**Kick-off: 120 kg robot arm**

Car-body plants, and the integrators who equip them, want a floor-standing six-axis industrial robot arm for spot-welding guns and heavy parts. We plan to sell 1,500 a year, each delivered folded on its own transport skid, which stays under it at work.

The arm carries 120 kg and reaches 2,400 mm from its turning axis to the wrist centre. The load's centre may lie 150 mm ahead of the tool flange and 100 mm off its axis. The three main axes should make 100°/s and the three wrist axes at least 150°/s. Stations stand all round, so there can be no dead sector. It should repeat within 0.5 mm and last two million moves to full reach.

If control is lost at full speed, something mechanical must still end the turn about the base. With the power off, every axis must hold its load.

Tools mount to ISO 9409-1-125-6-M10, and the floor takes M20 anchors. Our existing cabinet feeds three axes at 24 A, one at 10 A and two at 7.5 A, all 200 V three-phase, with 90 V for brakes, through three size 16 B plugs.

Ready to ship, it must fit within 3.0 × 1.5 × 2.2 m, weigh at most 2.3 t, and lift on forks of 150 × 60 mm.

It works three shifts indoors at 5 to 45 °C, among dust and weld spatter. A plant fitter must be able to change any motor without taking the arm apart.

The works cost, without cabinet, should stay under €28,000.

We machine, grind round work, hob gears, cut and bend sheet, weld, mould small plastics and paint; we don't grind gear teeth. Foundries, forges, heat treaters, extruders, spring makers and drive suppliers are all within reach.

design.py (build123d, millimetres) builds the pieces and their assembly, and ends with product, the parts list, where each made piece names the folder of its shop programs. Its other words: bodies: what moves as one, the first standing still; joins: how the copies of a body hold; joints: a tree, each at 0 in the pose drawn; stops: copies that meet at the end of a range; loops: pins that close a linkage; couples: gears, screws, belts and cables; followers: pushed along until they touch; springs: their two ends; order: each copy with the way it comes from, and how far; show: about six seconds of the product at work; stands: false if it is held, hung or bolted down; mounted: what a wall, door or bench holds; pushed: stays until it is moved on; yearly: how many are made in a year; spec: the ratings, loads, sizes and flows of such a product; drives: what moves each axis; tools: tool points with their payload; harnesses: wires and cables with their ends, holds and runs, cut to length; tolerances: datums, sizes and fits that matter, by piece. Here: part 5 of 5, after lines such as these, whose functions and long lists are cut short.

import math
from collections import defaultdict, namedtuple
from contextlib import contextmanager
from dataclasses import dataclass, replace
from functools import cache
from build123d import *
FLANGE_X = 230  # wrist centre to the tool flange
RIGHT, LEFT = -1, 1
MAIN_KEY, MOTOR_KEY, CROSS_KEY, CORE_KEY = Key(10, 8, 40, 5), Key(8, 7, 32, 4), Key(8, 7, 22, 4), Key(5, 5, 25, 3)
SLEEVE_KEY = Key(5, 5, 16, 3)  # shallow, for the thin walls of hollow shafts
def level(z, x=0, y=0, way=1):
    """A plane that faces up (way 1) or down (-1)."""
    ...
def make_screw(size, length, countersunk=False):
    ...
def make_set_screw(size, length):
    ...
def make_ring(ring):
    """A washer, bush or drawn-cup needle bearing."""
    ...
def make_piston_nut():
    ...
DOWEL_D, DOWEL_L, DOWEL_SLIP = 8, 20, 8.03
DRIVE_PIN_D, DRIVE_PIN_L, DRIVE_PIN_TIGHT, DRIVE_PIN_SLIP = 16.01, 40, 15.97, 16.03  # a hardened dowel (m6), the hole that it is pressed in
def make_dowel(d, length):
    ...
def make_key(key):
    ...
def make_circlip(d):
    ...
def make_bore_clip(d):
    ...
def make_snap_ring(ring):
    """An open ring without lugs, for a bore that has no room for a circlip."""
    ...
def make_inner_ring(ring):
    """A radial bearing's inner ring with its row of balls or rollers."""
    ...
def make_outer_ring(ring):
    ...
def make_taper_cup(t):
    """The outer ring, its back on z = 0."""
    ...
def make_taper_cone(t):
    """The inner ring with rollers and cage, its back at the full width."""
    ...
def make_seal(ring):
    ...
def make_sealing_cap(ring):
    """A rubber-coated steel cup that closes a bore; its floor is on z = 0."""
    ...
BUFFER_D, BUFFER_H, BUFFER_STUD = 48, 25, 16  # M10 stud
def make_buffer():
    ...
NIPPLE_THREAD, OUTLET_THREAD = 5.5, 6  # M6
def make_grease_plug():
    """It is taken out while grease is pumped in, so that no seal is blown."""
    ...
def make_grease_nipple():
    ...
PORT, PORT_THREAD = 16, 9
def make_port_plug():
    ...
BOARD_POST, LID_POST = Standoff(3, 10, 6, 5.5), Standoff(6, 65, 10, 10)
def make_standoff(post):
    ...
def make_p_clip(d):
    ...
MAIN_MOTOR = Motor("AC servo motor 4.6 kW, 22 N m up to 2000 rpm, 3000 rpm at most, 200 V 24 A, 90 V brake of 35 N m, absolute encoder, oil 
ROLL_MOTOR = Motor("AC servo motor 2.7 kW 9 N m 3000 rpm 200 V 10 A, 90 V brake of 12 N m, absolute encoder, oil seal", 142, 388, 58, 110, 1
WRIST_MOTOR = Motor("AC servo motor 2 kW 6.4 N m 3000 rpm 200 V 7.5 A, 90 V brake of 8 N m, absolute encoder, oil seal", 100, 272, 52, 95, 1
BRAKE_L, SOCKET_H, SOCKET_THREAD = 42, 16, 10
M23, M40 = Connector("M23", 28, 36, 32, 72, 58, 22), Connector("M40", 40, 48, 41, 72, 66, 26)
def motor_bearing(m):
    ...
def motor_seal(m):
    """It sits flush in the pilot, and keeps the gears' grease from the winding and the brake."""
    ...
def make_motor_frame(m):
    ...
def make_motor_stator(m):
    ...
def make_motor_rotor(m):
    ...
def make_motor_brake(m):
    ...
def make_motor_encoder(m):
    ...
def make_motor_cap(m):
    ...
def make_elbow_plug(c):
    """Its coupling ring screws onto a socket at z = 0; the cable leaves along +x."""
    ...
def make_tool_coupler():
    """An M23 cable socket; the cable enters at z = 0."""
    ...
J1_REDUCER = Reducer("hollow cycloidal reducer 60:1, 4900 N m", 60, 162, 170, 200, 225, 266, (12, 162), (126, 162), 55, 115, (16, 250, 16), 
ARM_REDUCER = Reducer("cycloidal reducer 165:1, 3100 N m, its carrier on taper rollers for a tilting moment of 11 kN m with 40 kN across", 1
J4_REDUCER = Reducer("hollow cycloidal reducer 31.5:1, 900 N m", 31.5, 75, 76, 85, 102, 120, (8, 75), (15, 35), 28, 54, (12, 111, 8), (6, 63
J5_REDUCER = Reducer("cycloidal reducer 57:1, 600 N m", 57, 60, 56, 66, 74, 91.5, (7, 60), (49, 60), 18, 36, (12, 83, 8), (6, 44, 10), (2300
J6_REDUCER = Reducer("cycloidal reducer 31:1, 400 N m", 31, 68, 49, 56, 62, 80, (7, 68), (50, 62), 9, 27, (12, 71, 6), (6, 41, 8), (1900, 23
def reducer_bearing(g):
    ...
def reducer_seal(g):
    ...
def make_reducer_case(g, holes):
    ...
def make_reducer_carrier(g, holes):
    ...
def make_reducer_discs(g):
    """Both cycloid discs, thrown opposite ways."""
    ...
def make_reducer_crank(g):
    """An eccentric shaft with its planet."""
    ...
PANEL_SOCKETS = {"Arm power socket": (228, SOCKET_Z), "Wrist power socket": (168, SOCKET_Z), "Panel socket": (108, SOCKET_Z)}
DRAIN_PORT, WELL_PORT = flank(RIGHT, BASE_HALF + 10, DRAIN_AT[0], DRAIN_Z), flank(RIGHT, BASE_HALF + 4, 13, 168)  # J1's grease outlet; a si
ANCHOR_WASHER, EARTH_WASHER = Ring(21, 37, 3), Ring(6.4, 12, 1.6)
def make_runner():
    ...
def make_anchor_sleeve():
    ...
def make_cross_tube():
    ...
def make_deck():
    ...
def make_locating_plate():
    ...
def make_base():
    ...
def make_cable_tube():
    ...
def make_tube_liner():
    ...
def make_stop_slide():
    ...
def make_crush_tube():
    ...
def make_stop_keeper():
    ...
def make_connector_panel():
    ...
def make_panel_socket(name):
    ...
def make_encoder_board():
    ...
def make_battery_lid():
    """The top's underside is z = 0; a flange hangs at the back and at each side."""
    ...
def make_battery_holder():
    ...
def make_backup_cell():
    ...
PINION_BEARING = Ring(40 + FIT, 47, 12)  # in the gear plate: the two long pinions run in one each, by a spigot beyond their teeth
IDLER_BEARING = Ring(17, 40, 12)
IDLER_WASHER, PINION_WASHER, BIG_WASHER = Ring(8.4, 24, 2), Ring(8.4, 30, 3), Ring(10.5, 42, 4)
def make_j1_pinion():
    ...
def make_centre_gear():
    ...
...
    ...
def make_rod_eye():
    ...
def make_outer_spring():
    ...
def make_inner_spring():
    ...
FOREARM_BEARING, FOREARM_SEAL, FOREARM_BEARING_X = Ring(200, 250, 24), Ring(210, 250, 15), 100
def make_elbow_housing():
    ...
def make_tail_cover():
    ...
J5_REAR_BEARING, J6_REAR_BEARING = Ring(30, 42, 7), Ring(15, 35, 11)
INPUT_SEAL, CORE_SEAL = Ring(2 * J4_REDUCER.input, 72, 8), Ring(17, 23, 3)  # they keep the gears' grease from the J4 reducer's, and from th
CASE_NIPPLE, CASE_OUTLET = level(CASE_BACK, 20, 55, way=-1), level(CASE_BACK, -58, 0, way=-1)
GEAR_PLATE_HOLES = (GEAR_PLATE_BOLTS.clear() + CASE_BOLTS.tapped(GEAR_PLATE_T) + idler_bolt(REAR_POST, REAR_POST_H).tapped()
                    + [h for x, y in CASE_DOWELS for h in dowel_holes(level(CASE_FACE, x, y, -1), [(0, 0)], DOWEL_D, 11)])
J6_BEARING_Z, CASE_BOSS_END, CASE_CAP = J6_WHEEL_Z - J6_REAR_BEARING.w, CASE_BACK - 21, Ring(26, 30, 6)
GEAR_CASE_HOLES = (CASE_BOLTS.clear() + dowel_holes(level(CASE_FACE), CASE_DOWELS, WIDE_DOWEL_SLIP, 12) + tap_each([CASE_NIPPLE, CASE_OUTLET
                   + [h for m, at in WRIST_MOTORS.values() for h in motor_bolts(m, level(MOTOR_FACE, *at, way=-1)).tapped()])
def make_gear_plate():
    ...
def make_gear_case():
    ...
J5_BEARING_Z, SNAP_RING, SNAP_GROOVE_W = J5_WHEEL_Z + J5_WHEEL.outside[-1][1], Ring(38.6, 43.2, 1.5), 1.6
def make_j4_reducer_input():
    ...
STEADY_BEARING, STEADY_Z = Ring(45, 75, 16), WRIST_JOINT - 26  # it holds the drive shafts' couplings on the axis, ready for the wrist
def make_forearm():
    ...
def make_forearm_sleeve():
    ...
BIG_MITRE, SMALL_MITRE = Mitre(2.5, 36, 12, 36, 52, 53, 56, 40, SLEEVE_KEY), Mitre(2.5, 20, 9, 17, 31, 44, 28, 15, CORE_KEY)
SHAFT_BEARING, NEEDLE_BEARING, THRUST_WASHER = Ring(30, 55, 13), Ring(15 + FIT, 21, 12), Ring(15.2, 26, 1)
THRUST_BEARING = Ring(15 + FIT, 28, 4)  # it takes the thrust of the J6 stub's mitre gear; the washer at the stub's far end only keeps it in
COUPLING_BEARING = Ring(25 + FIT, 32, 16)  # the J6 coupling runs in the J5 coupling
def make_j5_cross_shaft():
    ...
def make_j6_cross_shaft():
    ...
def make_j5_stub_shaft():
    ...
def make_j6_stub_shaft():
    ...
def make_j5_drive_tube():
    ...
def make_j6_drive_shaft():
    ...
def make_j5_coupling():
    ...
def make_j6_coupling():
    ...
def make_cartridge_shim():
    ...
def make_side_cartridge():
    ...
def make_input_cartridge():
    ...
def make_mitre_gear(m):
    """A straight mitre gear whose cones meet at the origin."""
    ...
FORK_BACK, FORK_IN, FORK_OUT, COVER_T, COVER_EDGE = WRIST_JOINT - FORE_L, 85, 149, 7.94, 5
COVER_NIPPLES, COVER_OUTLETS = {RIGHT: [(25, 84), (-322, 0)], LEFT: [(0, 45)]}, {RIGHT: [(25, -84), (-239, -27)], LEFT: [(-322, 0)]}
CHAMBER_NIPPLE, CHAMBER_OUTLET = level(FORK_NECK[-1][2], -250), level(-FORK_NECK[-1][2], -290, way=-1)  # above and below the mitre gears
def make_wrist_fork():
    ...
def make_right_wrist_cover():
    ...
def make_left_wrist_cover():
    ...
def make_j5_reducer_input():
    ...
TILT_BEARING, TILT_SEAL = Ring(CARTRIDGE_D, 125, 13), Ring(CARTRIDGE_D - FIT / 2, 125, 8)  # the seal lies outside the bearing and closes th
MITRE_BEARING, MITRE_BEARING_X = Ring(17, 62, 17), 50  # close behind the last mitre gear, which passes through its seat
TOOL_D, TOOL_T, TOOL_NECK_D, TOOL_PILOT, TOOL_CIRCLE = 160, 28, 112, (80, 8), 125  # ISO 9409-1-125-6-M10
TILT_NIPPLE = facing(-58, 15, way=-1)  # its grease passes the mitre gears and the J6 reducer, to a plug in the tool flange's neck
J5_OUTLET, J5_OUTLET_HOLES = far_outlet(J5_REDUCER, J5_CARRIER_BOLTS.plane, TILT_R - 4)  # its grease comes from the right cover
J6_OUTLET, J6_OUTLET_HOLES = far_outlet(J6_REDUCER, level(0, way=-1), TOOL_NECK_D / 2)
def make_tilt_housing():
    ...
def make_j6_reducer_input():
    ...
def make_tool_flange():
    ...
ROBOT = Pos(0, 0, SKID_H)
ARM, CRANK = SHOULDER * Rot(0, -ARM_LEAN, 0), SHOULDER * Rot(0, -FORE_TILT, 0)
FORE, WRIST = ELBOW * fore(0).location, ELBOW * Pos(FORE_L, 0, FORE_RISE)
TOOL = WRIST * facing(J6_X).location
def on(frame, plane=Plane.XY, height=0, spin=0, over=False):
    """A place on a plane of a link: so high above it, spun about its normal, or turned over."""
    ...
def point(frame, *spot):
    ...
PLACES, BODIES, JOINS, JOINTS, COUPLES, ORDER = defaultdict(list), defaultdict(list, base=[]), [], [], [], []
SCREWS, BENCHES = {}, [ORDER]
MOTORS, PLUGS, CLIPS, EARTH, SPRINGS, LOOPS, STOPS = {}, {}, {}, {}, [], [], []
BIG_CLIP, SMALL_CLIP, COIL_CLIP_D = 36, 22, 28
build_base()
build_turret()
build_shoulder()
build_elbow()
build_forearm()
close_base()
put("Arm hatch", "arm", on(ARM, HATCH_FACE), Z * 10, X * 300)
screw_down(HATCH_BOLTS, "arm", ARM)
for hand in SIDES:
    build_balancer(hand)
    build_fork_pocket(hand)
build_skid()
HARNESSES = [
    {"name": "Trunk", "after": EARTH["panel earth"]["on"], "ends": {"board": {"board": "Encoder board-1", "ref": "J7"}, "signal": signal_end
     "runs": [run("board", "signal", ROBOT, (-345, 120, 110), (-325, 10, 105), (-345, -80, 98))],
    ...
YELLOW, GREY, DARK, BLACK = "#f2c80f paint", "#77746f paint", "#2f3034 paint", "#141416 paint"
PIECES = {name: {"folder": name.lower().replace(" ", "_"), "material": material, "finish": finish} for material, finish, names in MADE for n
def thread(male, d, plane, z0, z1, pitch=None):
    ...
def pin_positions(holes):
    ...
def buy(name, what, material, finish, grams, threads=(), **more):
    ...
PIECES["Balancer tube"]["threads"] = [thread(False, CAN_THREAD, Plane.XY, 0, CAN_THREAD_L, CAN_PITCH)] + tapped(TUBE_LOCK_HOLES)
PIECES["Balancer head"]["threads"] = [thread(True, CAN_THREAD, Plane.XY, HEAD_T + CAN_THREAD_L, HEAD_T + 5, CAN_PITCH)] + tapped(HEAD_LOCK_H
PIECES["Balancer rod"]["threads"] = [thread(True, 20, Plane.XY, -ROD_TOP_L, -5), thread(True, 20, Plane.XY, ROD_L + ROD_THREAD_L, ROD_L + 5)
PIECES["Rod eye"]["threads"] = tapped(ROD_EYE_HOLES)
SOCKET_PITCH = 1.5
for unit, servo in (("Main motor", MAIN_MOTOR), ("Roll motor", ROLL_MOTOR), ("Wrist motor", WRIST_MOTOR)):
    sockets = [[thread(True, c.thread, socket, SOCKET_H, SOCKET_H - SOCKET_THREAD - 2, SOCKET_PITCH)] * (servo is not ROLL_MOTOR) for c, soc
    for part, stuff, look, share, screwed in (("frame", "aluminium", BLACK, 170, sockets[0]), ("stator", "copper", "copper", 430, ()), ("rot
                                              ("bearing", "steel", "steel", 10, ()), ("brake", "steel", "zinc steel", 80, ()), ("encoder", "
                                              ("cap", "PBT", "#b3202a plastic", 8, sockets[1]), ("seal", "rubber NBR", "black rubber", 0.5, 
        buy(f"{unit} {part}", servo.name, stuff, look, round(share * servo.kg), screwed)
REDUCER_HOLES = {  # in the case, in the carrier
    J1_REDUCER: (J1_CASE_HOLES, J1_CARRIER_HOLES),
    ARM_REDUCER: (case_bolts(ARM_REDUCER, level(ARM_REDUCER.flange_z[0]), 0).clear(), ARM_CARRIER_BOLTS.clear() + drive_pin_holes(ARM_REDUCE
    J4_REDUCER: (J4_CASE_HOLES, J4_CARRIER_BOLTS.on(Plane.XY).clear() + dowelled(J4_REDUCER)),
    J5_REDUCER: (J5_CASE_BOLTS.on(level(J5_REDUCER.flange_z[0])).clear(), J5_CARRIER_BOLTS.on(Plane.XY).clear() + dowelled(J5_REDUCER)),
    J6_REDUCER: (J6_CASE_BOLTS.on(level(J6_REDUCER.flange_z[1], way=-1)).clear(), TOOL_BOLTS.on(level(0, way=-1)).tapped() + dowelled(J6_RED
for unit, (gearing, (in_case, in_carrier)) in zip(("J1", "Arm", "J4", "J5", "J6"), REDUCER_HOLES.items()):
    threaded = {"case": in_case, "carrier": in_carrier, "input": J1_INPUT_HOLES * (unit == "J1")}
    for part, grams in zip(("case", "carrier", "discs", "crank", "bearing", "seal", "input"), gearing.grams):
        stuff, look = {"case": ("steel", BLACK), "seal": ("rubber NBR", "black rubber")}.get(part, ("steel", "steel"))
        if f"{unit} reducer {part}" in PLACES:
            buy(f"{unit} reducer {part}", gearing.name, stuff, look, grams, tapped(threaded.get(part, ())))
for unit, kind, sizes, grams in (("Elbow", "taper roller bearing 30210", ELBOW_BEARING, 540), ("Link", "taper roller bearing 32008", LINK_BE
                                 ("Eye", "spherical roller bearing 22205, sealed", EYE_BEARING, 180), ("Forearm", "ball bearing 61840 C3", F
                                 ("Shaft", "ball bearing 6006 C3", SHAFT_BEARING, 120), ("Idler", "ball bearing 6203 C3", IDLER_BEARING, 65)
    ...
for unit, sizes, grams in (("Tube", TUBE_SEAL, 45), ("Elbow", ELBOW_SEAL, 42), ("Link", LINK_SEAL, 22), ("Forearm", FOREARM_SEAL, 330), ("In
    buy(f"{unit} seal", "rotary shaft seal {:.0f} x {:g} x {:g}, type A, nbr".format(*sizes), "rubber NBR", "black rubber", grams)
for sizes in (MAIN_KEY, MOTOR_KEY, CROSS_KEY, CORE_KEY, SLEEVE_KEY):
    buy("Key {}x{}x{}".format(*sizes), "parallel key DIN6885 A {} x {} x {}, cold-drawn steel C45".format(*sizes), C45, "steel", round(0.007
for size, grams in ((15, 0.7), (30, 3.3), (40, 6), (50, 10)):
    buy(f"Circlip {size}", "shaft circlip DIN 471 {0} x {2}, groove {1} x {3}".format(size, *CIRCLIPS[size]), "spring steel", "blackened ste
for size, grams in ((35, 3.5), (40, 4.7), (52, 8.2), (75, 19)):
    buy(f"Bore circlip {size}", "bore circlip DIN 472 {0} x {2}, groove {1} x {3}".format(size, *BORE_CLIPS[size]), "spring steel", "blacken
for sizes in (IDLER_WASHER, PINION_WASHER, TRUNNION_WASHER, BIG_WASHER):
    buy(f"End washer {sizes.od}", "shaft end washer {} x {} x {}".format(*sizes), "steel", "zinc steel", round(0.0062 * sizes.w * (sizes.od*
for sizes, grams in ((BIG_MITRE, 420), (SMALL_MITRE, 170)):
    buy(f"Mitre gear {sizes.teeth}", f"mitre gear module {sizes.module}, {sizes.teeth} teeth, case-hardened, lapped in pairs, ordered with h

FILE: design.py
for unit, sizes, hand, rate, grams in (("Outer", OUTER_SPRING, "right", 19.6, 10400), ("Inner", INNER_SPRING, "left", 12, 5700)):
    buy(f"{unit} spring", f"compression spring {sizes.wire} x {sizes.outer} x {sizes.free}, {sizes.coils} active coils, {rate} N/mm, {hand}-hand, hot-coiled 51CrV4, "
        "ends closed and ground, shot-peened and preset", "spring steel", "blackened steel", grams)
for size in (BIG_CLIP, SMALL_CLIP, COIL_CLIP_D):
    buy(f"Cable clip {size}", f"cushioned cable clamp for a bundle of {size}, one M6 screw", "steel", "zinc steel", round(0.7 * size))
for unit, sizes, grams in (("Board", BOARD_POST, 2), ("Lid", LID_POST, 40)):
    buy(f"{unit} post", f"hex standoff M{sizes.size} x {sizes.length}, male-female", "steel", "zinc steel", grams,
        [thread(True, sizes.size, Plane.XY, -sizes.stud, 0), thread(False, sizes.size, Plane.XY, sizes.length, sizes.length - sizes.stud - 2)])
buy("Shoulder O-ring", "O-ring 268 x 3, nbr 70", "rubber NBR", "black rubber", 8)
buy("Core seal", "rotary shaft seal 17 x 23 x 3, type G, nbr", "rubber NBR", "black rubber", 1.3)
buy("Elbow shim", "shim washer DIN 988 50 x 62 x 1", "steel", "steel", 8)
buy("Needle bearing", "drawn cup needle bearing HK1512, 15 x 21 x 12", "steel", "steel", 11)
buy("Thrust bearing", "needle thrust bearing AXK1528 between two washers AS1528, 15 x 28 x 4", "bearing steel 100Cr6", "steel", 11)
buy("Coupling bearing", "drawn cup needle bearing HK2516-2RS, 25 x 32 x 16", "steel", "steel", 27)
buy("Pinion bearing", "drawn cup needle bearing HK4012, 40 x 47 x 12", "steel", "steel", 30)
buy("Elbow cap", "sealing end cap 80 x 8, nbr on steel", "rubber NBR", "black rubber", 45)
buy("Case cap", "sealing end cap 30 x 6, nbr on steel", "rubber NBR", "black rubber", 7)
buy("Drive pin", f"hardened dowel pin {DRIVE_PIN_D:.0f} m6 x {DRIVE_PIN_L}, DIN 6325", "bearing steel 100Cr6", "steel", 62)
buy("Port plug", "hexagon head screw plug M16, with collar, coated with sealant", "steel", "zinc steel", 36, [thread(True, PORT, Plane.XY, -PORT_THREAD, 0)])
buy("Thrust washer", "thrust washer 15 x 26 x 1, PTFE-faced bronze", "bronze", "bronze", 3)
buy("Snap ring", f"bore snap ring BR42, a circlip without lugs, groove {SNAP_RING.od} x {SNAP_GROOVE_W}", "spring steel", "blackened steel", 3.3, flexible=True)
buy("Guide bush", "plain bush 28 x 32 x 30, PTFE-lined", "bronze", "bronze", 45)
buy("Buffer", "rubber buffer 48 x 25 with M10 stud", "rubber NR", "black rubber", 90, [thread(True, 10, Plane.XY, -BUFFER_STUD, 0)])
buy("Grease nipple", "grease nipple M6, DIN 71412 A, straight", "steel", "zinc steel", 3, [thread(True, 6, Plane.XY, -NIPPLE_THREAD, 0)])
buy("Grease plug", "hexagon socket screw plug M6 x 6, coated with sealant", "steel", "zinc steel", 1, [thread(True, 6, Plane.XY, -OUTLET_THREAD, 0)])
buy("Grommet", "cable grommet for a 40 hole in a 20 wall", "rubber EPDM", "black rubber", 15)
for name, sizes, contacts, grams in (("Elbow plug", M23, "6 contacts of 28 A for up to 4 mm2, 630 V, or 9 signal contacts", 140),
                                     ("Power plug", M40, "4 contacts of 70 A for up to 16 mm2 and 2 for the brake, 630 V", 330)):
    buy(name, f"{sizes.name} elbow plug, keyed, with {contacts}", "aluminium", "#6f7268 paint", grams, [thread(False, sizes.thread, Plane.XY, 0, SOCKET_THREAD, SOCKET_PITCH)])
buy("Tool coupler", "M23 cable socket, 12 pins, 160 V 8 A", "zinc", "#303030 paint", 110)
for name, modules in zip(PANEL_SOCKETS, ("three of 4 poles, 830 V 40 A, for up to 10 mm2, and one of 8 poles, 400 V 16 A", "three of 8 poles, 400 V 16 A, for up to 4 mm2, and a blank",
                                         "four of 12 poles, 250 V 10 A")):
    buy(name, f"heavy-duty connector size 16 B, coded bulkhead housing with an earthed frame for four modules: {modules}", "aluminium", "#9a9c9e paint", 260)
buy("Battery holder", "battery holder for 4 D cells in series, with leads", "PP", "black plastic", 60)
buy("Backup cell", "alkaline cell LR20 (D), 1.5 V", "steel", "#303030 paint", 140)
buy("Earth washer", "serrated lock washer DIN 6798 A 6.4, which bites through the paint", "spring steel", "zinc steel", 0.4)
for name in ("Screw M16x60", "Screw M12x70", "Screw M16x140", "Countersunk screw M6x20"):  # their heads are touched up with the castings' paint
    SCREWS[name]["finish"] = YELLOW
PIECES |= SCREWS | {"Piston nut": {"bought": "ISO7040 M20"}, "Anchor washer": {"bought": "ISO7089 M20"}, "Dowel": {"bought": f"ISO2338 {DOWEL_D}x{DOWEL_L}"}}

if __name__ == "__main__":
    assembly = Compound(children=[
        *[at * make_base() for at in PLACES["Base"]],  # Base
        *[at * make_cable_tube() for at in PLACES["Cable tube"]],  # Cable tube
        *[at * make_tube_liner() for at in PLACES["Tube liner"]],  # Tube liner
        *[at * make_stop_slide() for at in PLACES["Stop slide"]],  # Stop slide
        *[at * make_crush_tube() for at in PLACES["Crush tube"]],  # Crush tube
        *[at * make_stop_keeper() for at in PLACES["Stop keeper"]],  # Stop keeper
        *[at * make_stop_dog() for at in PLACES["Stop dog"]],  # Stop dog
        *[at * make_centre_gear() for at in PLACES["Centre gear"]],  # Centre gear
        *[at * make_table() for at in PLACES["Table"]],  # Table
        *[at * make_turret() for at in PLACES["Turret"]],  # Turret
        *[at * make_j1_motor_plate() for at in PLACES["J1 motor plate"]],  # J1 motor plate
        *[at * make_j1_pinion() for at in PLACES["J1 pinion"]],  # J1 pinion
        *[at * make_horn_pin() for at in PLACES["Horn pin"]],  # Horn pin
        *[at * make_crank() for at in PLACES["Crank"]],  # Crank
        *[at * make_lower_arm() for at in PLACES["Lower arm"]],  # Lower arm
        *[at * make_shoulder_plate() for at in PLACES["Shoulder plate"]],  # Shoulder plate
        *[at * make_link() for at in PLACES["Link"]],  # Link
        *[at * make_link_spacer() for at in PLACES["Link spacer"]],  # Link spacer
        *[at * make_elbow_housing() for at in PLACES["Elbow housing"]],  # Elbow housing
        *[at * make_elbow_pin() for at in PLACES["Elbow pin"]],  # Elbow pin
        *[at * make_link_pin() for at in PLACES["Link pin"]],  # Link pin
        *[at * make_link_sleeve() for at in PLACES["Link sleeve"]],  # Link sleeve
        *[at * make_tail_cover() for at in PLACES["Tail cover"]],  # Tail cover
        *[at * make_right_counterweight() for at in PLACES["Right counterweight"]],  # Right counterweight
        *[at * make_left_counterweight() for at in PLACES["Left counterweight"]],  # Left counterweight
        *[at * make_forearm() for at in PLACES["Forearm"]],  # Forearm
        *[at * make_forearm_sleeve() for at in PLACES["Forearm sleeve"]],  # Forearm sleeve
        *[at * make_gear_plate() for at in PLACES["Gear plate"]],  # Gear plate
        *[at * make_j4_wheel() for at in PLACES["J4 wheel"]],  # J4 wheel
        *[at * make_wrist_fork() for at in PLACES["Wrist fork"]],  # Wrist fork
        *[at * make_input_cartridge() for at in PLACES["Input cartridge"]],  # Input cartridge
        *[at * make_cartridge_shim() for at in PLACES["Cartridge shim"]],  # Cartridge shim
        *[at * make_j5_stub_shaft() for at in PLACES["J5 stub shaft"]],  # J5 stub shaft
        *[at * make_j6_stub_shaft() for at in PLACES["J6 stub shaft"]],  # J6 stub shaft
        *[at * make_tilt_housing() for at in PLACES["Tilt housing"]],  # Tilt housing
        *[at * make_tool_flange() for at in PLACES["Tool flange"]],  # Tool flange
        *[at * make_side_cartridge() for at in PLACES["Side cartridge"]],  # Side cartridge
        *[at * make_j5_cross_shaft() for at in PLACES["J5 cross shaft"]],  # J5 cross shaft
        *[at * make_j6_cross_shaft() for at in PLACES["J6 cross shaft"]],  # J6 cross shaft
        *[at * make_j5_side_gear() for at in PLACES["J5 side gear"]],  # J5 side gear
        *[at * make_j6_side_gear() for at in PLACES["J6 side gear"]],  # J6 side gear
        *[at * make_idler_gear() for at in PLACES["Idler gear"]],  # Idler gear
        *[at * make_j6_idler_post() for at in PLACES["J6 idler post"]],  # J6 idler post
        *[at * make_right_wrist_cover() for at in PLACES["Right wrist cover"]],  # Right wrist cover
        *[at * make_left_wrist_cover() for at in PLACES["Left wrist cover"]],  # Left wrist cover
        *[at * make_j6_coupling() for at in PLACES["J6 coupling"]],  # J6 coupling
        *[at * make_j6_drive_shaft() for at in PLACES["J6 drive shaft"]],  # J6 drive shaft
        *[at * make_j5_coupling() for at in PLACES["J5 coupling"]],  # J5 coupling
        *[at * make_j5_drive_tube() for at in PLACES["J5 drive tube"]],  # J5 drive tube
        *[at * make_j5_wheel() for at in PLACES["J5 wheel"]],  # J5 wheel
        *[at * make_j5_idler_post() for at in PLACES["J5 idler post"]],  # J5 idler post
        *[at * make_j6_wheel() for at in PLACES["J6 wheel"]],  # J6 wheel
        *[at * make_gear_case() for at in PLACES["Gear case"]],  # Gear case
        *[at * make_j5_pinion() for at in PLACES["J5 pinion"]],  # J5 pinion
        *[at * make_j6_pinion() for at in PLACES["J6 pinion"]],  # J6 pinion
        *[at * make_j4_pinion() for at in PLACES["J4 pinion"]],  # J4 pinion
        *[at * make_connector_panel() for at in PLACES["Connector panel"]],  # Connector panel
        *[at * make_encoder_board() for at in PLACES["Encoder board"]],  # Encoder board
        *[at * make_battery_lid() for at in PLACES["Battery lid"]],  # Battery lid
        *[at * make_arm_hatch() for at in PLACES["Arm hatch"]],  # Arm hatch
        *[at * make_balancer_tube() for at in PLACES["Balancer tube"]],  # Balancer tube
        *[at * make_balancer_end_wall() for at in PLACES["Balancer end wall"]],  # Balancer end wall
        *[at * make_outer_spring() for at in PLACES["Outer spring"]],  # Outer spring
        *[at * make_inner_spring() for at in PLACES["Inner spring"]],  # Inner spring
        *[at * make_balancer_rod() for at in PLACES["Balancer rod"]],  # Balancer rod
        *[at * make_piston() for at in PLACES["Piston"]],  # Piston
        *[at * make_balancer_head() for at in PLACES["Balancer head"]],  # Balancer head
        *[at * make_balancer_lug() for at in PLACES["Balancer lug"]],  # Balancer lug
        *[at * make_rod_eye() for at in PLACES["Rod eye"]],  # Rod eye
        *[at * make_pocket_plate() for at in PLACES["Pocket plate"]],  # Pocket plate
        *[at * make_pocket_arm() for at in PLACES["Pocket arm"]],  # Pocket arm
        *[at * make_fork_pocket() for at in PLACES["Fork pocket"]],  # Fork pocket
        *[at * make_runner() for at in PLACES["Runner"]],  # Runner
        *[at * make_anchor_sleeve() for at in PLACES["Anchor sleeve"]],  # Anchor sleeve
        *[at * make_cross_tube() for at in PLACES["Cross tube"]],  # Cross tube
        *[at * make_deck() for at in PLACES["Deck"]],  # Deck
        *[at * make_locating_plate() for at in PLACES["Locating plate"]],  # Locating plate
        *[at * make_j1_reducer_input() for at in PLACES["J1 reducer input"]],  # J1 reducer input
        *[at * make_reducer_carrier(J1_REDUCER, REDUCER_HOLES[J1_REDUCER][1]) for at in PLACES["J1 reducer carrier"]],  # J1 reducer carrier
        *[at * make_reducer_discs(J1_REDUCER) for at in PLACES["J1 reducer discs"]],  # J1 reducer discs
        *[at * make_reducer_case(J1_REDUCER, REDUCER_HOLES[J1_REDUCER][0]) for at in PLACES["J1 reducer case"]],  # J1 reducer case
        *[at * make_seal(reducer_seal(J1_REDUCER)) for at in PLACES["J1 reducer seal"]],  # J1 reducer seal
        *[at * make_ring(reducer_bearing(J1_REDUCER)) for at in PLACES["J1 reducer bearing"]],  # J1 reducer bearing
        *[at * make_reducer_crank(J1_REDUCER) for at in PLACES["J1 reducer crank"]],  # J1 reducer crank
        *[at * make_p_clip(BIG_CLIP) for at in PLACES["Cable clip 36"]],  # Cable clip 36
        *[at * make_battery_holder() for at in PLACES["Battery holder"]],  # Battery holder
        *[at * make_standoff(LID_POST) for at in PLACES["Lid post"]],  # Lid post
        *[at * make_port_plug() for at in PLACES["Port plug"]],  # Port plug
        *[at * make_seal(TUBE_SEAL) for at in PLACES["Tube seal"]],  # Tube seal
        *[at * make_dowel(DOWEL_D, DOWEL_L) for at in PLACES["Dowel"]],  # Dowel
        *[at * make_dowel(DRIVE_PIN_D, DRIVE_PIN_L) for at in PLACES["Drive pin"]],  # Drive pin
        *[at * make_grease_plug() for at in PLACES["Grease plug"]],  # Grease plug
        *[at * make_grease_nipple() for at in PLACES["Grease nipple"]],  # Grease nipple
        *[at * make_motor_frame(MAIN_MOTOR) for at in PLACES["Main motor frame"]],  # Main motor frame
        *[at * make_motor_stator(MAIN_MOTOR) for at in PLACES["Main motor stator"]],  # Main motor stator
        *[at * make_motor_brake(MAIN_MOTOR) for at in PLACES["Main motor brake"]],  # Main motor brake
        *[at * make_motor_encoder(MAIN_MOTOR) for at in PLACES["Main motor encoder"]],  # Main motor encoder
        *[at * make_motor_cap(MAIN_MOTOR) for at in PLACES["Main motor cap"]],  # Main motor cap
        *[at * make_ring(motor_bearing(MAIN_MOTOR)) for at in PLACES["Main motor bearing"]],  # Main motor bearing
        *[at * make_seal(motor_seal(MAIN_MOTOR)) for at in PLACES["Main motor seal"]],  # Main motor seal
        *[at * make_motor_rotor(MAIN_MOTOR) for at in PLACES["Main motor rotor"]],  # Main motor rotor
        *[at * make_key(MAIN_KEY) for at in PLACES["Key 10x8x40"]],  # Key 10x8x40
        *[at * make_ring(BIG_WASHER) for at in PLACES["End washer 42"]],  # End washer 42
        *[at * make_elbow_plug(M23) for at in PLACES["Elbow plug"]],  # Elbow plug
        *[at * make_elbow_plug(M40) for at in PLACES["Power plug"]],  # Power plug
        *[at * make_buffer() for at in PLACES["Buffer"]],  # Buffer
        *[at * make_rating_plate() for at in PLACES["Rating plate"]],  # Rating plate
        *[at * make_grommet() for at in PLACES["Grommet"]],  # Grommet
        *[at * make_p_clip(COIL_CLIP_D) for at in PLACES["Cable clip 28"]],  # Cable clip 28
        *[at * make_p_clip(SMALL_CLIP) for at in PLACES["Cable clip 22"]],  # Cable clip 22
        *[at * make_tool_coupler() for at in PLACES["Tool coupler"]],  # Tool coupler
        *[at * make_arm_reducer_input() for at in PLACES["Arm reducer input"]],  # Arm reducer input
        *[at * make_reducer_carrier(ARM_REDUCER, REDUCER_HOLES[ARM_REDUCER][1]) for at in PLACES["Arm reducer carrier"]],  # Arm reducer carrier
        *[at * make_reducer_discs(ARM_REDUCER) for at in PLACES["Arm reducer discs"]],  # Arm reducer discs
        *[at * make_reducer_case(ARM_REDUCER, REDUCER_HOLES[ARM_REDUCER][0]) for at in PLACES["Arm reducer case"]],  # Arm reducer case
        *[at * make_seal(reducer_seal(ARM_REDUCER)) for at in PLACES["Arm reducer seal"]],  # Arm reducer seal
        *[at * make_ring(reducer_bearing(ARM_REDUCER)) for at in PLACES["Arm reducer bearing"]],  # Arm reducer bearing
        *[at * make_reducer_crank(ARM_REDUCER) for at in PLACES["Arm reducer crank"]],  # Arm reducer crank
        *[at * make_shoulder_o_ring() for at in PLACES["Shoulder O-ring"]],  # Shoulder O-ring
        *[at * make_taper_cup(LINK_BEARING) for at in PLACES["Link bearing cup"]],  # Link bearing cup
        *[at * make_taper_cone(LINK_BEARING) for at in PLACES["Link bearing cone"]],  # Link bearing cone
        *[at * make_seal(LINK_SEAL) for at in PLACES["Link seal"]],  # Link seal
        *[at * make_taper_cup(ELBOW_BEARING) for at in PLACES["Elbow bearing cup"]],  # Elbow bearing cup
        *[at * make_taper_cone(ELBOW_BEARING) for at in PLACES["Elbow bearing cone"]],  # Elbow bearing cone
        *[at * make_seal(ELBOW_SEAL) for at in PLACES["Elbow seal"]],  # Elbow seal
        *[at * make_sealing_cap(ELBOW_CAP) for at in PLACES["Elbow cap"]],  # Elbow cap
        *[at * make_ring(ELBOW_SHIM) for at in PLACES["Elbow shim"]],  # Elbow shim
        *[at * make_j4_reducer_input() for at in PLACES["J4 reducer input"]],  # J4 reducer input
        *[at * make_reducer_carrier(J4_REDUCER, REDUCER_HOLES[J4_REDUCER][1]) for at in PLACES["J4 reducer carrier"]],  # J4 reducer carrier
        *[at * make_reducer_discs(J4_REDUCER) for at in PLACES["J4 reducer discs"]],  # J4 reducer discs
        *[at * make_reducer_case(J4_REDUCER, REDUCER_HOLES[J4_REDUCER][0]) for at in PLACES["J4 reducer case"]],  # J4 reducer case
        *[at * make_ring(reducer_bearing(J4_REDUCER)) for at in PLACES["J4 reducer bearing"]],  # J4 reducer bearing
        *[at * make_reducer_crank(J4_REDUCER) for at in PLACES["J4 reducer crank"]],  # J4 reducer crank
        *[at * make_outer_ring(FOREARM_BEARING) for at in PLACES["Forearm bearing outer ring"]],  # Forearm bearing outer ring
        *[at * make_inner_ring(FOREARM_BEARING) for at in PLACES["Forearm bearing inner ring"]],  # Forearm bearing inner ring
        *[at * make_seal(FOREARM_SEAL) for at in PLACES["Forearm seal"]],  # Forearm seal
        *[at * make_outer_ring(STEADY_BEARING) for at in PLACES["Steady bearing outer ring"]],  # Steady bearing outer ring
        *[at * make_inner_ring(STEADY_BEARING) for at in PLACES["Steady bearing inner ring"]],  # Steady bearing inner ring
        *[at * make_ring(COUPLING_BEARING) for at in PLACES["Coupling bearing"]],  # Coupling bearing
        *[at * make_ring(PINION_BEARING) for at in PLACES["Pinion bearing"]],  # Pinion bearing
        *[at * make_seal(INPUT_SEAL) for at in PLACES["Input seal"]],  # Input seal
        *[at * make_key(SLEEVE_KEY) for at in PLACES["Key 5x5x16"]],  # Key 5x5x16
        *[at * make_key(CORE_KEY) for at in PLACES["Key 5x5x25"]],  # Key 5x5x25
        *[at * make_key(CROSS_KEY) for at in PLACES["Key 8x7x22"]],  # Key 8x7x22
        *[at * make_circlip(50) for at in PLACES["Circlip 50"]],  # Circlip 50
        *[at * make_outer_ring(SHAFT_BEARING) for at in PLACES["Shaft bearing outer ring"]],  # Shaft bearing outer ring
        *[at * make_inner_ring(SHAFT_BEARING) for at in PLACES["Shaft bearing inner ring"]],  # Shaft bearing inner ring
        *[at * make_outer_ring(SHAFT_BEARING) for at in PLACES["Sealed bearing outer ring"]],  # Sealed bearing outer ring
        *[at * make_inner_ring(SHAFT_BEARING) for at in PLACES["Sealed bearing inner ring"]],  # Sealed bearing inner ring
        *[at * make_mitre_gear(BIG_MITRE) for at in PLACES["Mitre gear 36"]],  # Mitre gear 36
        *[at * make_circlip(40) for at in PLACES["Circlip 40"]],  # Circlip 40
        *[at * make_circlip(30) for at in PLACES["Circlip 30"]],  # Circlip 30
        *[at * make_ring(NEEDLE_BEARING) for at in PLACES["Needle bearing"]],  # Needle bearing
        *[at * make_mitre_gear(SMALL_MITRE) for at in PLACES["Mitre gear 20"]],  # Mitre gear 20
        *[at * make_circlip(15) for at in PLACES["Circlip 15"]],  # Circlip 15
        *[at * make_ring(THRUST_BEARING) for at in PLACES["Thrust bearing"]],  # Thrust bearing
        *[at * make_ring(THRUST_WASHER) for at in PLACES["Thrust washer"]],  # Thrust washer
        *[at * make_outer_ring(TILT_BEARING) for at in PLACES["Tilt bearing outer ring"]],  # Tilt bearing outer ring
        *[at * make_inner_ring(TILT_BEARING) for at in PLACES["Tilt bearing inner ring"]],  # Tilt bearing inner ring
        *[at * make_seal(TILT_SEAL) for at in PLACES["Tilt seal"]],  # Tilt seal
        *[at * make_outer_ring(MITRE_BEARING) for at in PLACES["Mitre bearing outer ring"]],  # Mitre bearing outer ring
        *[at * make_inner_ring(MITRE_BEARING) for at in PLACES["Mitre bearing inner ring"]],  # Mitre bearing inner ring
        *[at * make_j6_reducer_input() for at in PLACES["J6 reducer input"]],  # J6 reducer input
        *[at * make_reducer_carrier(J6_REDUCER, REDUCER_HOLES[J6_REDUCER][1]) for at in PLACES["J6 reducer carrier"]],  # J6 reducer carrier
        *[at * make_reducer_discs(J6_REDUCER) for at in PLACES["J6 reducer discs"]],  # J6 reducer discs
        *[at * make_reducer_case(J6_REDUCER, REDUCER_HOLES[J6_REDUCER][0]) for at in PLACES["J6 reducer case"]],  # J6 reducer case
        *[at * make_seal(reducer_seal(J6_REDUCER)) for at in PLACES["J6 reducer seal"]],  # J6 reducer seal
        *[at * make_ring(reducer_bearing(J6_REDUCER)) for at in PLACES["J6 reducer bearing"]],  # J6 reducer bearing
        *[at * make_reducer_crank(J6_REDUCER) for at in PLACES["J6 reducer crank"]],  # J6 reducer crank
        *[at * make_j5_reducer_input() for at in PLACES["J5 reducer input"]],  # J5 reducer input
        *[at * make_reducer_carrier(J5_REDUCER, REDUCER_HOLES[J5_REDUCER][1]) for at in PLACES["J5 reducer carrier"]],  # J5 reducer carrier
        *[at * make_reducer_discs(J5_REDUCER) for at in PLACES["J5 reducer discs"]],  # J5 reducer discs
        *[at * make_reducer_case(J5_REDUCER, REDUCER_HOLES[J5_REDUCER][0]) for at in PLACES["J5 reducer case"]],  # J5 reducer case
        *[at * make_seal(reducer_seal(J5_REDUCER)) for at in PLACES["J5 reducer seal"]],  # J5 reducer seal
        *[at * make_ring(reducer_bearing(J5_REDUCER)) for at in PLACES["J5 reducer bearing"]],  # J5 reducer bearing

        *[at * make_reducer_crank(J5_REDUCER) for at in PLACES["J5 reducer crank"]],  # J5 reducer crank
        *[at * make_outer_ring(IDLER_BEARING) for at in PLACES["Idler bearing outer ring"]],  # Idler bearing outer ring
        *[at * make_inner_ring(IDLER_BEARING) for at in PLACES["Idler bearing inner ring"]],  # Idler bearing inner ring
        *[at * make_sealing_cap(CASE_CAP) for at in PLACES["Case cap"]],  # Case cap
        *[at * make_bore_clip(35) for at in PLACES["Bore circlip 35"]],  # Bore circlip 35
        *[at * make_bore_clip(75) for at in PLACES["Bore circlip 75"]],  # Bore circlip 75
        *[at * make_bore_clip(40) for at in PLACES["Bore circlip 40"]],  # Bore circlip 40
        *[at * make_ring(IDLER_WASHER) for at in PLACES["End washer 24"]],  # End washer 24
        *[at * make_outer_ring(J5_REAR_BEARING) for at in PLACES["J5 rear bearing outer ring"]],  # J5 rear bearing outer ring
        *[at * make_inner_ring(J5_REAR_BEARING) for at in PLACES["J5 rear bearing inner ring"]],  # J5 rear bearing inner ring
        *[at * make_snap_ring(SNAP_RING) for at in PLACES["Snap ring"]],  # Snap ring
        *[at * make_seal(CORE_SEAL) for at in PLACES["Core seal"]],  # Core seal
        *[at * make_outer_ring(J6_REAR_BEARING) for at in PLACES["J6 rear bearing outer ring"]],  # J6 rear bearing outer ring
        *[at * make_inner_ring(J6_REAR_BEARING) for at in PLACES["J6 rear bearing inner ring"]],  # J6 rear bearing inner ring
        *[at * make_motor_frame(WRIST_MOTOR) for at in PLACES["Wrist motor frame"]],  # Wrist motor frame
        *[at * make_motor_stator(WRIST_MOTOR) for at in PLACES["Wrist motor stator"]],  # Wrist motor stator
        *[at * make_motor_brake(WRIST_MOTOR) for at in PLACES["Wrist motor brake"]],  # Wrist motor brake
        *[at * make_motor_encoder(WRIST_MOTOR) for at in PLACES["Wrist motor encoder"]],  # Wrist motor encoder
        *[at * make_motor_cap(WRIST_MOTOR) for at in PLACES["Wrist motor cap"]],  # Wrist motor cap
        *[at * make_ring(motor_bearing(WRIST_MOTOR)) for at in PLACES["Wrist motor bearing"]],  # Wrist motor bearing
        *[at * make_seal(motor_seal(WRIST_MOTOR)) for at in PLACES["Wrist motor seal"]],  # Wrist motor seal
        *[at * make_motor_rotor(WRIST_MOTOR) for at in PLACES["Wrist motor rotor"]],  # Wrist motor rotor
        *[at * make_key(MOTOR_KEY) for at in PLACES["Key 8x7x32"]],  # Key 8x7x32
        *[at * make_ring(PINION_WASHER) for at in PLACES["End washer 30"]],  # End washer 30
        *[at * make_motor_frame(ROLL_MOTOR) for at in PLACES["Roll motor frame"]],  # Roll motor frame
        *[at * make_motor_stator(ROLL_MOTOR) for at in PLACES["Roll motor stator"]],  # Roll motor stator
        *[at * make_motor_brake(ROLL_MOTOR) for at in PLACES["Roll motor brake"]],  # Roll motor brake
        *[at * make_motor_encoder(ROLL_MOTOR) for at in PLACES["Roll motor encoder"]],  # Roll motor encoder
        *[at * make_motor_cap(ROLL_MOTOR) for at in PLACES["Roll motor cap"]],  # Roll motor cap
        *[at * make_ring(motor_bearing(ROLL_MOTOR)) for at in PLACES["Roll motor bearing"]],  # Roll motor bearing
        *[at * make_seal(motor_seal(ROLL_MOTOR)) for at in PLACES["Roll motor seal"]],  # Roll motor seal
        *[at * make_motor_rotor(ROLL_MOTOR) for at in PLACES["Roll motor rotor"]],  # Roll motor rotor
        *[at * make_panel_socket("Arm power socket") for at in PLACES["Arm power socket"]],  # Arm power socket
        *[at * make_panel_socket("Wrist power socket") for at in PLACES["Wrist power socket"]],  # Wrist power socket
        *[at * make_panel_socket("Panel socket") for at in PLACES["Panel socket"]],  # Panel socket
        *[at * make_standoff(BOARD_POST) for at in PLACES["Board post"]],  # Board post
        *[at * make_ring(EARTH_WASHER) for at in PLACES["Earth washer"]],  # Earth washer
        *[at * make_backup_cell() for at in PLACES["Backup cell"]],  # Backup cell
        *[at * make_ring(GUIDE_BUSH) for at in PLACES["Guide bush"]],  # Guide bush
        *[at * make_piston_nut() for at in PLACES["Piston nut"]],  # Piston nut
        *[at * make_outer_ring(EYE_BEARING) for at in PLACES["Eye bearing outer ring"]],  # Eye bearing outer ring
        *[at * make_inner_ring(EYE_BEARING) for at in PLACES["Eye bearing inner ring"]],  # Eye bearing inner ring
        *[at * make_bore_clip(52) for at in PLACES["Bore circlip 52"]],  # Bore circlip 52
        *[at * make_ring(TRUNNION_WASHER) for at in PLACES["End washer 36"]],  # End washer 36
        *[at * make_ring(ANCHOR_WASHER) for at in PLACES["Anchor washer"]],  # Anchor washer
        *[at * make_screw(3, 6) for at in PLACES["Screw M3x6"]],  # Screw M3x6
        *[at * make_screw(4, 10) for at in PLACES["Screw M4x10"]],  # Screw M4x10
        *[at * make_set_screw(6, 6) for at in PLACES["Set screw M6x6"]],  # Set screw M6x6
        *[at * make_screw(6, 8) for at in PLACES["Screw M6x8"]],  # Screw M6x8
        *[at * make_screw(6, 10) for at in PLACES["Screw M6x10"]],  # Screw M6x10
        *[at * make_screw(6, 12) for at in PLACES["Screw M6x12"]],  # Screw M6x12
        *[at * make_screw(6, 16) for at in PLACES["Screw M6x16"]],  # Screw M6x16
        *[at * make_screw(6, 20, True) for at in PLACES["Countersunk screw M6x20"]],  # Countersunk screw M6x20
        *[at * make_screw(6, 25) for at in PLACES["Screw M6x25"]],  # Screw M6x25
        *[at * make_set_screw(8, 16) for at in PLACES["Set screw M8x16"]],  # Set screw M8x16
        *[at * make_screw(8, 20) for at in PLACES["Screw M8x20"]],  # Screw M8x20
        *[at * make_screw(8, 25) for at in PLACES["Screw M8x25"]],  # Screw M8x25
        *[at * make_screw(8, 30) for at in PLACES["Screw M8x30"]],  # Screw M8x30
        *[at * make_screw(8, 35) for at in PLACES["Screw M8x35"]],  # Screw M8x35
        *[at * make_screw(8, 45) for at in PLACES["Screw M8x45"]],  # Screw M8x45
        *[at * make_screw(8, 55) for at in PLACES["Screw M8x55"]],  # Screw M8x55
        *[at * make_screw(8, 60) for at in PLACES["Screw M8x60"]],  # Screw M8x60
        *[at * make_screw(8, 65) for at in PLACES["Screw M8x65"]],  # Screw M8x65
        *[at * make_screw(10, 20) for at in PLACES["Screw M10x20"]],  # Screw M10x20
        *[at * make_screw(10, 30) for at in PLACES["Screw M10x30"]],  # Screw M10x30
        *[at * make_screw(10, 35) for at in PLACES["Screw M10x35"]],  # Screw M10x35
        *[at * make_screw(10, 50) for at in PLACES["Screw M10x50"]],  # Screw M10x50
        *[at * make_screw(10, 60) for at in PLACES["Screw M10x60"]],  # Screw M10x60
        *[at * make_screw(10, 65) for at in PLACES["Screw M10x65"]],  # Screw M10x65
        *[at * make_screw(10, 85) for at in PLACES["Screw M10x85"]],  # Screw M10x85
        *[at * make_screw(12, 16) for at in PLACES["Screw M12x16"]],  # Screw M12x16
        *[at * make_screw(12, 35) for at in PLACES["Screw M12x35"]],  # Screw M12x35
        *[at * make_screw(12, 40) for at in PLACES["Screw M12x40"]],  # Screw M12x40
        *[at * make_screw(12, 45) for at in PLACES["Screw M12x45"]],  # Screw M12x45
        *[at * make_screw(12, 70) for at in PLACES["Screw M12x70"]],  # Screw M12x70
        *[at * make_screw(16, 50) for at in PLACES["Screw M16x50"]],  # Screw M16x50
        *[at * make_screw(16, 55) for at in PLACES["Screw M16x55"]],  # Screw M16x55
        *[at * make_screw(16, 60) for at in PLACES["Screw M16x60"]],  # Screw M16x60
        *[at * make_screw(16, 110) for at in PLACES["Screw M16x110"]],  # Screw M16x110
        *[at * make_screw(16, 140) for at in PLACES["Screw M16x140"]],  # Screw M16x140
        *[at * make_screw(20, 50) for at in PLACES["Screw M20x50"]],  # Screw M20x50
    ])

# With 120 kg at full reach, J2 carries 4,800 N m, of which the balancers take 4,600; what they leave is at most 1,400, at 30 to 45 degrees of lean.
# The forearm's own moment passes through the link to J3, and is 1,600 N m after the counterweights.
# Each axis: rated and peak torque after the gearing, degrees a second, and the axis whose turn its motor makes up for
AXES = {"J1": (3100, 7000, 100, None), "J2": (2900, 7000, 109, None), "J3": (2900, 7000, 100, None), "J4": (610, 1500, 210, None), "J5": (580, 1440, 150, "J4"), "J6": (330, 800, 260, "J5")}
GREASE_ROOMS = {"J1": (on(ROBOT, TABLE_NIPPLE), on(ROBOT, DRAIN_PORT)),  # nipple and outlet
                "J2": (on(PLACES["Shoulder plate"][0], PLATE_NIPPLE), on(ARM, ARM_OUTLET)),
                "J3": (on(PLACES["Shoulder plate"][1], PLATE_NIPPLE), on(CRANK, CRANK_OUTLET)),
                "J5": (on(PLACES["Right wrist cover"][0], level(COVER_T, *COVER_NIPPLES[RIGHT][0])), on(WRIST, J5_OUTLET)),
                "J6": (on(WRIST, TILT_NIPPLE), on(TOOL, J6_OUTLET)),
                "gear case": (on(FORE, CASE_NIPPLE), on(FORE, CASE_OUTLET)),
                "mitre gears": (on(WRIST, CHAMBER_NIPPLE), on(WRIST, CHAMBER_OUTLET))}
PINNED = {"Table": TABLE_HOLES, "Turret": TURRET_HOLES, "Lower arm": ARM_HOLES, "Crank": CRANK_HOLES, "Gear plate": GEAR_PLATE_HOLES, "Gear case": GEAR_CASE_HOLES}
product = {
    "name": "Six-axis parallelogram robot, 120 kg, on its transport skid",
    "yearly": 1500,
    "pieces": PIECES,
    "bodies": dict(BODIES),
    "joins": JOINS,  # seals, needle cups, guide bushes and dowels are sold oversize for their press fit, and drawn at their nominal size
    # The controller also keeps J2 less J3 between -1 and 123 degrees, just inside the buffer on the lower arm. The balancers' rods have no stops of their own
    "joints": JOINTS,
    "stops": STOPS,
    "followers": [{"joint": "stop slide", "between": ["Stop slide-1", "Stop dog-1"], "pushed": True}],
    "loops": LOOPS,
    "couples": COUPLES,
    "springs": SPRINGS,
    "drives": [{"joint": axis, "by": [MOTORS[axis].stator, MOTORS[axis].rotor], "rated": rated, "peak": peak, "speed": speed, "brake": True} | ({"with": other} if other else {})
               for axis, (rated, peak, speed, other) in AXES.items()],  # J6's motor makes up for J4 as well as J5
    "tools": [{"on": "Tool flange-1", "at": point(WRIST, FLANGE_X, 0, 0), "payload_kg": 120}],
    "tolerances": {name: pin_positions(holes) for name, holes in PINNED.items()},
    "harnesses": HARNESSES,
    "order": ORDER,
    "stands": False,  # folded, it stands on the skid alone; to work, the runners are anchored to the floor inside a fenced cell
    "mounted": ["Runner-1", "Runner-2"],
    "show": [{"move": {"J2": 65, "J3": 5, "J5": 40}, "seconds": 1.1},
             {"move": {"J1": -45, "J2": 100, "J3": 35, "J5": 57}, "seconds": 1.1},
             {"move": {"J1": 0, "J2": 65, "J3": -10, "J4": 90, "J5": -45, "J6": 120}, "seconds": 1.3},
             {"move": {"J1": 55, "J2": 105, "J3": 32, "J4": 0, "J5": 60, "J6": -90}, "seconds": 1.4},
             {"move": {"J1": 0, "J2": 55, "J3": 0, "J5": 0, "J6": 0}, "seconds": 1.1},
             {"move": {"J2": 0, "J3": 0}, "seconds": 0.9}],
    "spec": {"grams": 1950000,  # the robot's 1,550 kg, and an estimated 400 kg of skid and fork pockets
             "mates": [["Tool flange-1", f"PCD {TOOL_CIRCLE}"]],
             "flows": [{"of": "grease", "in": point(inlet, 0, 0, -9), "out": point(outlet, 0, 0, -12)} for inlet, outlet in GREASE_ROOMS.values()]},
}
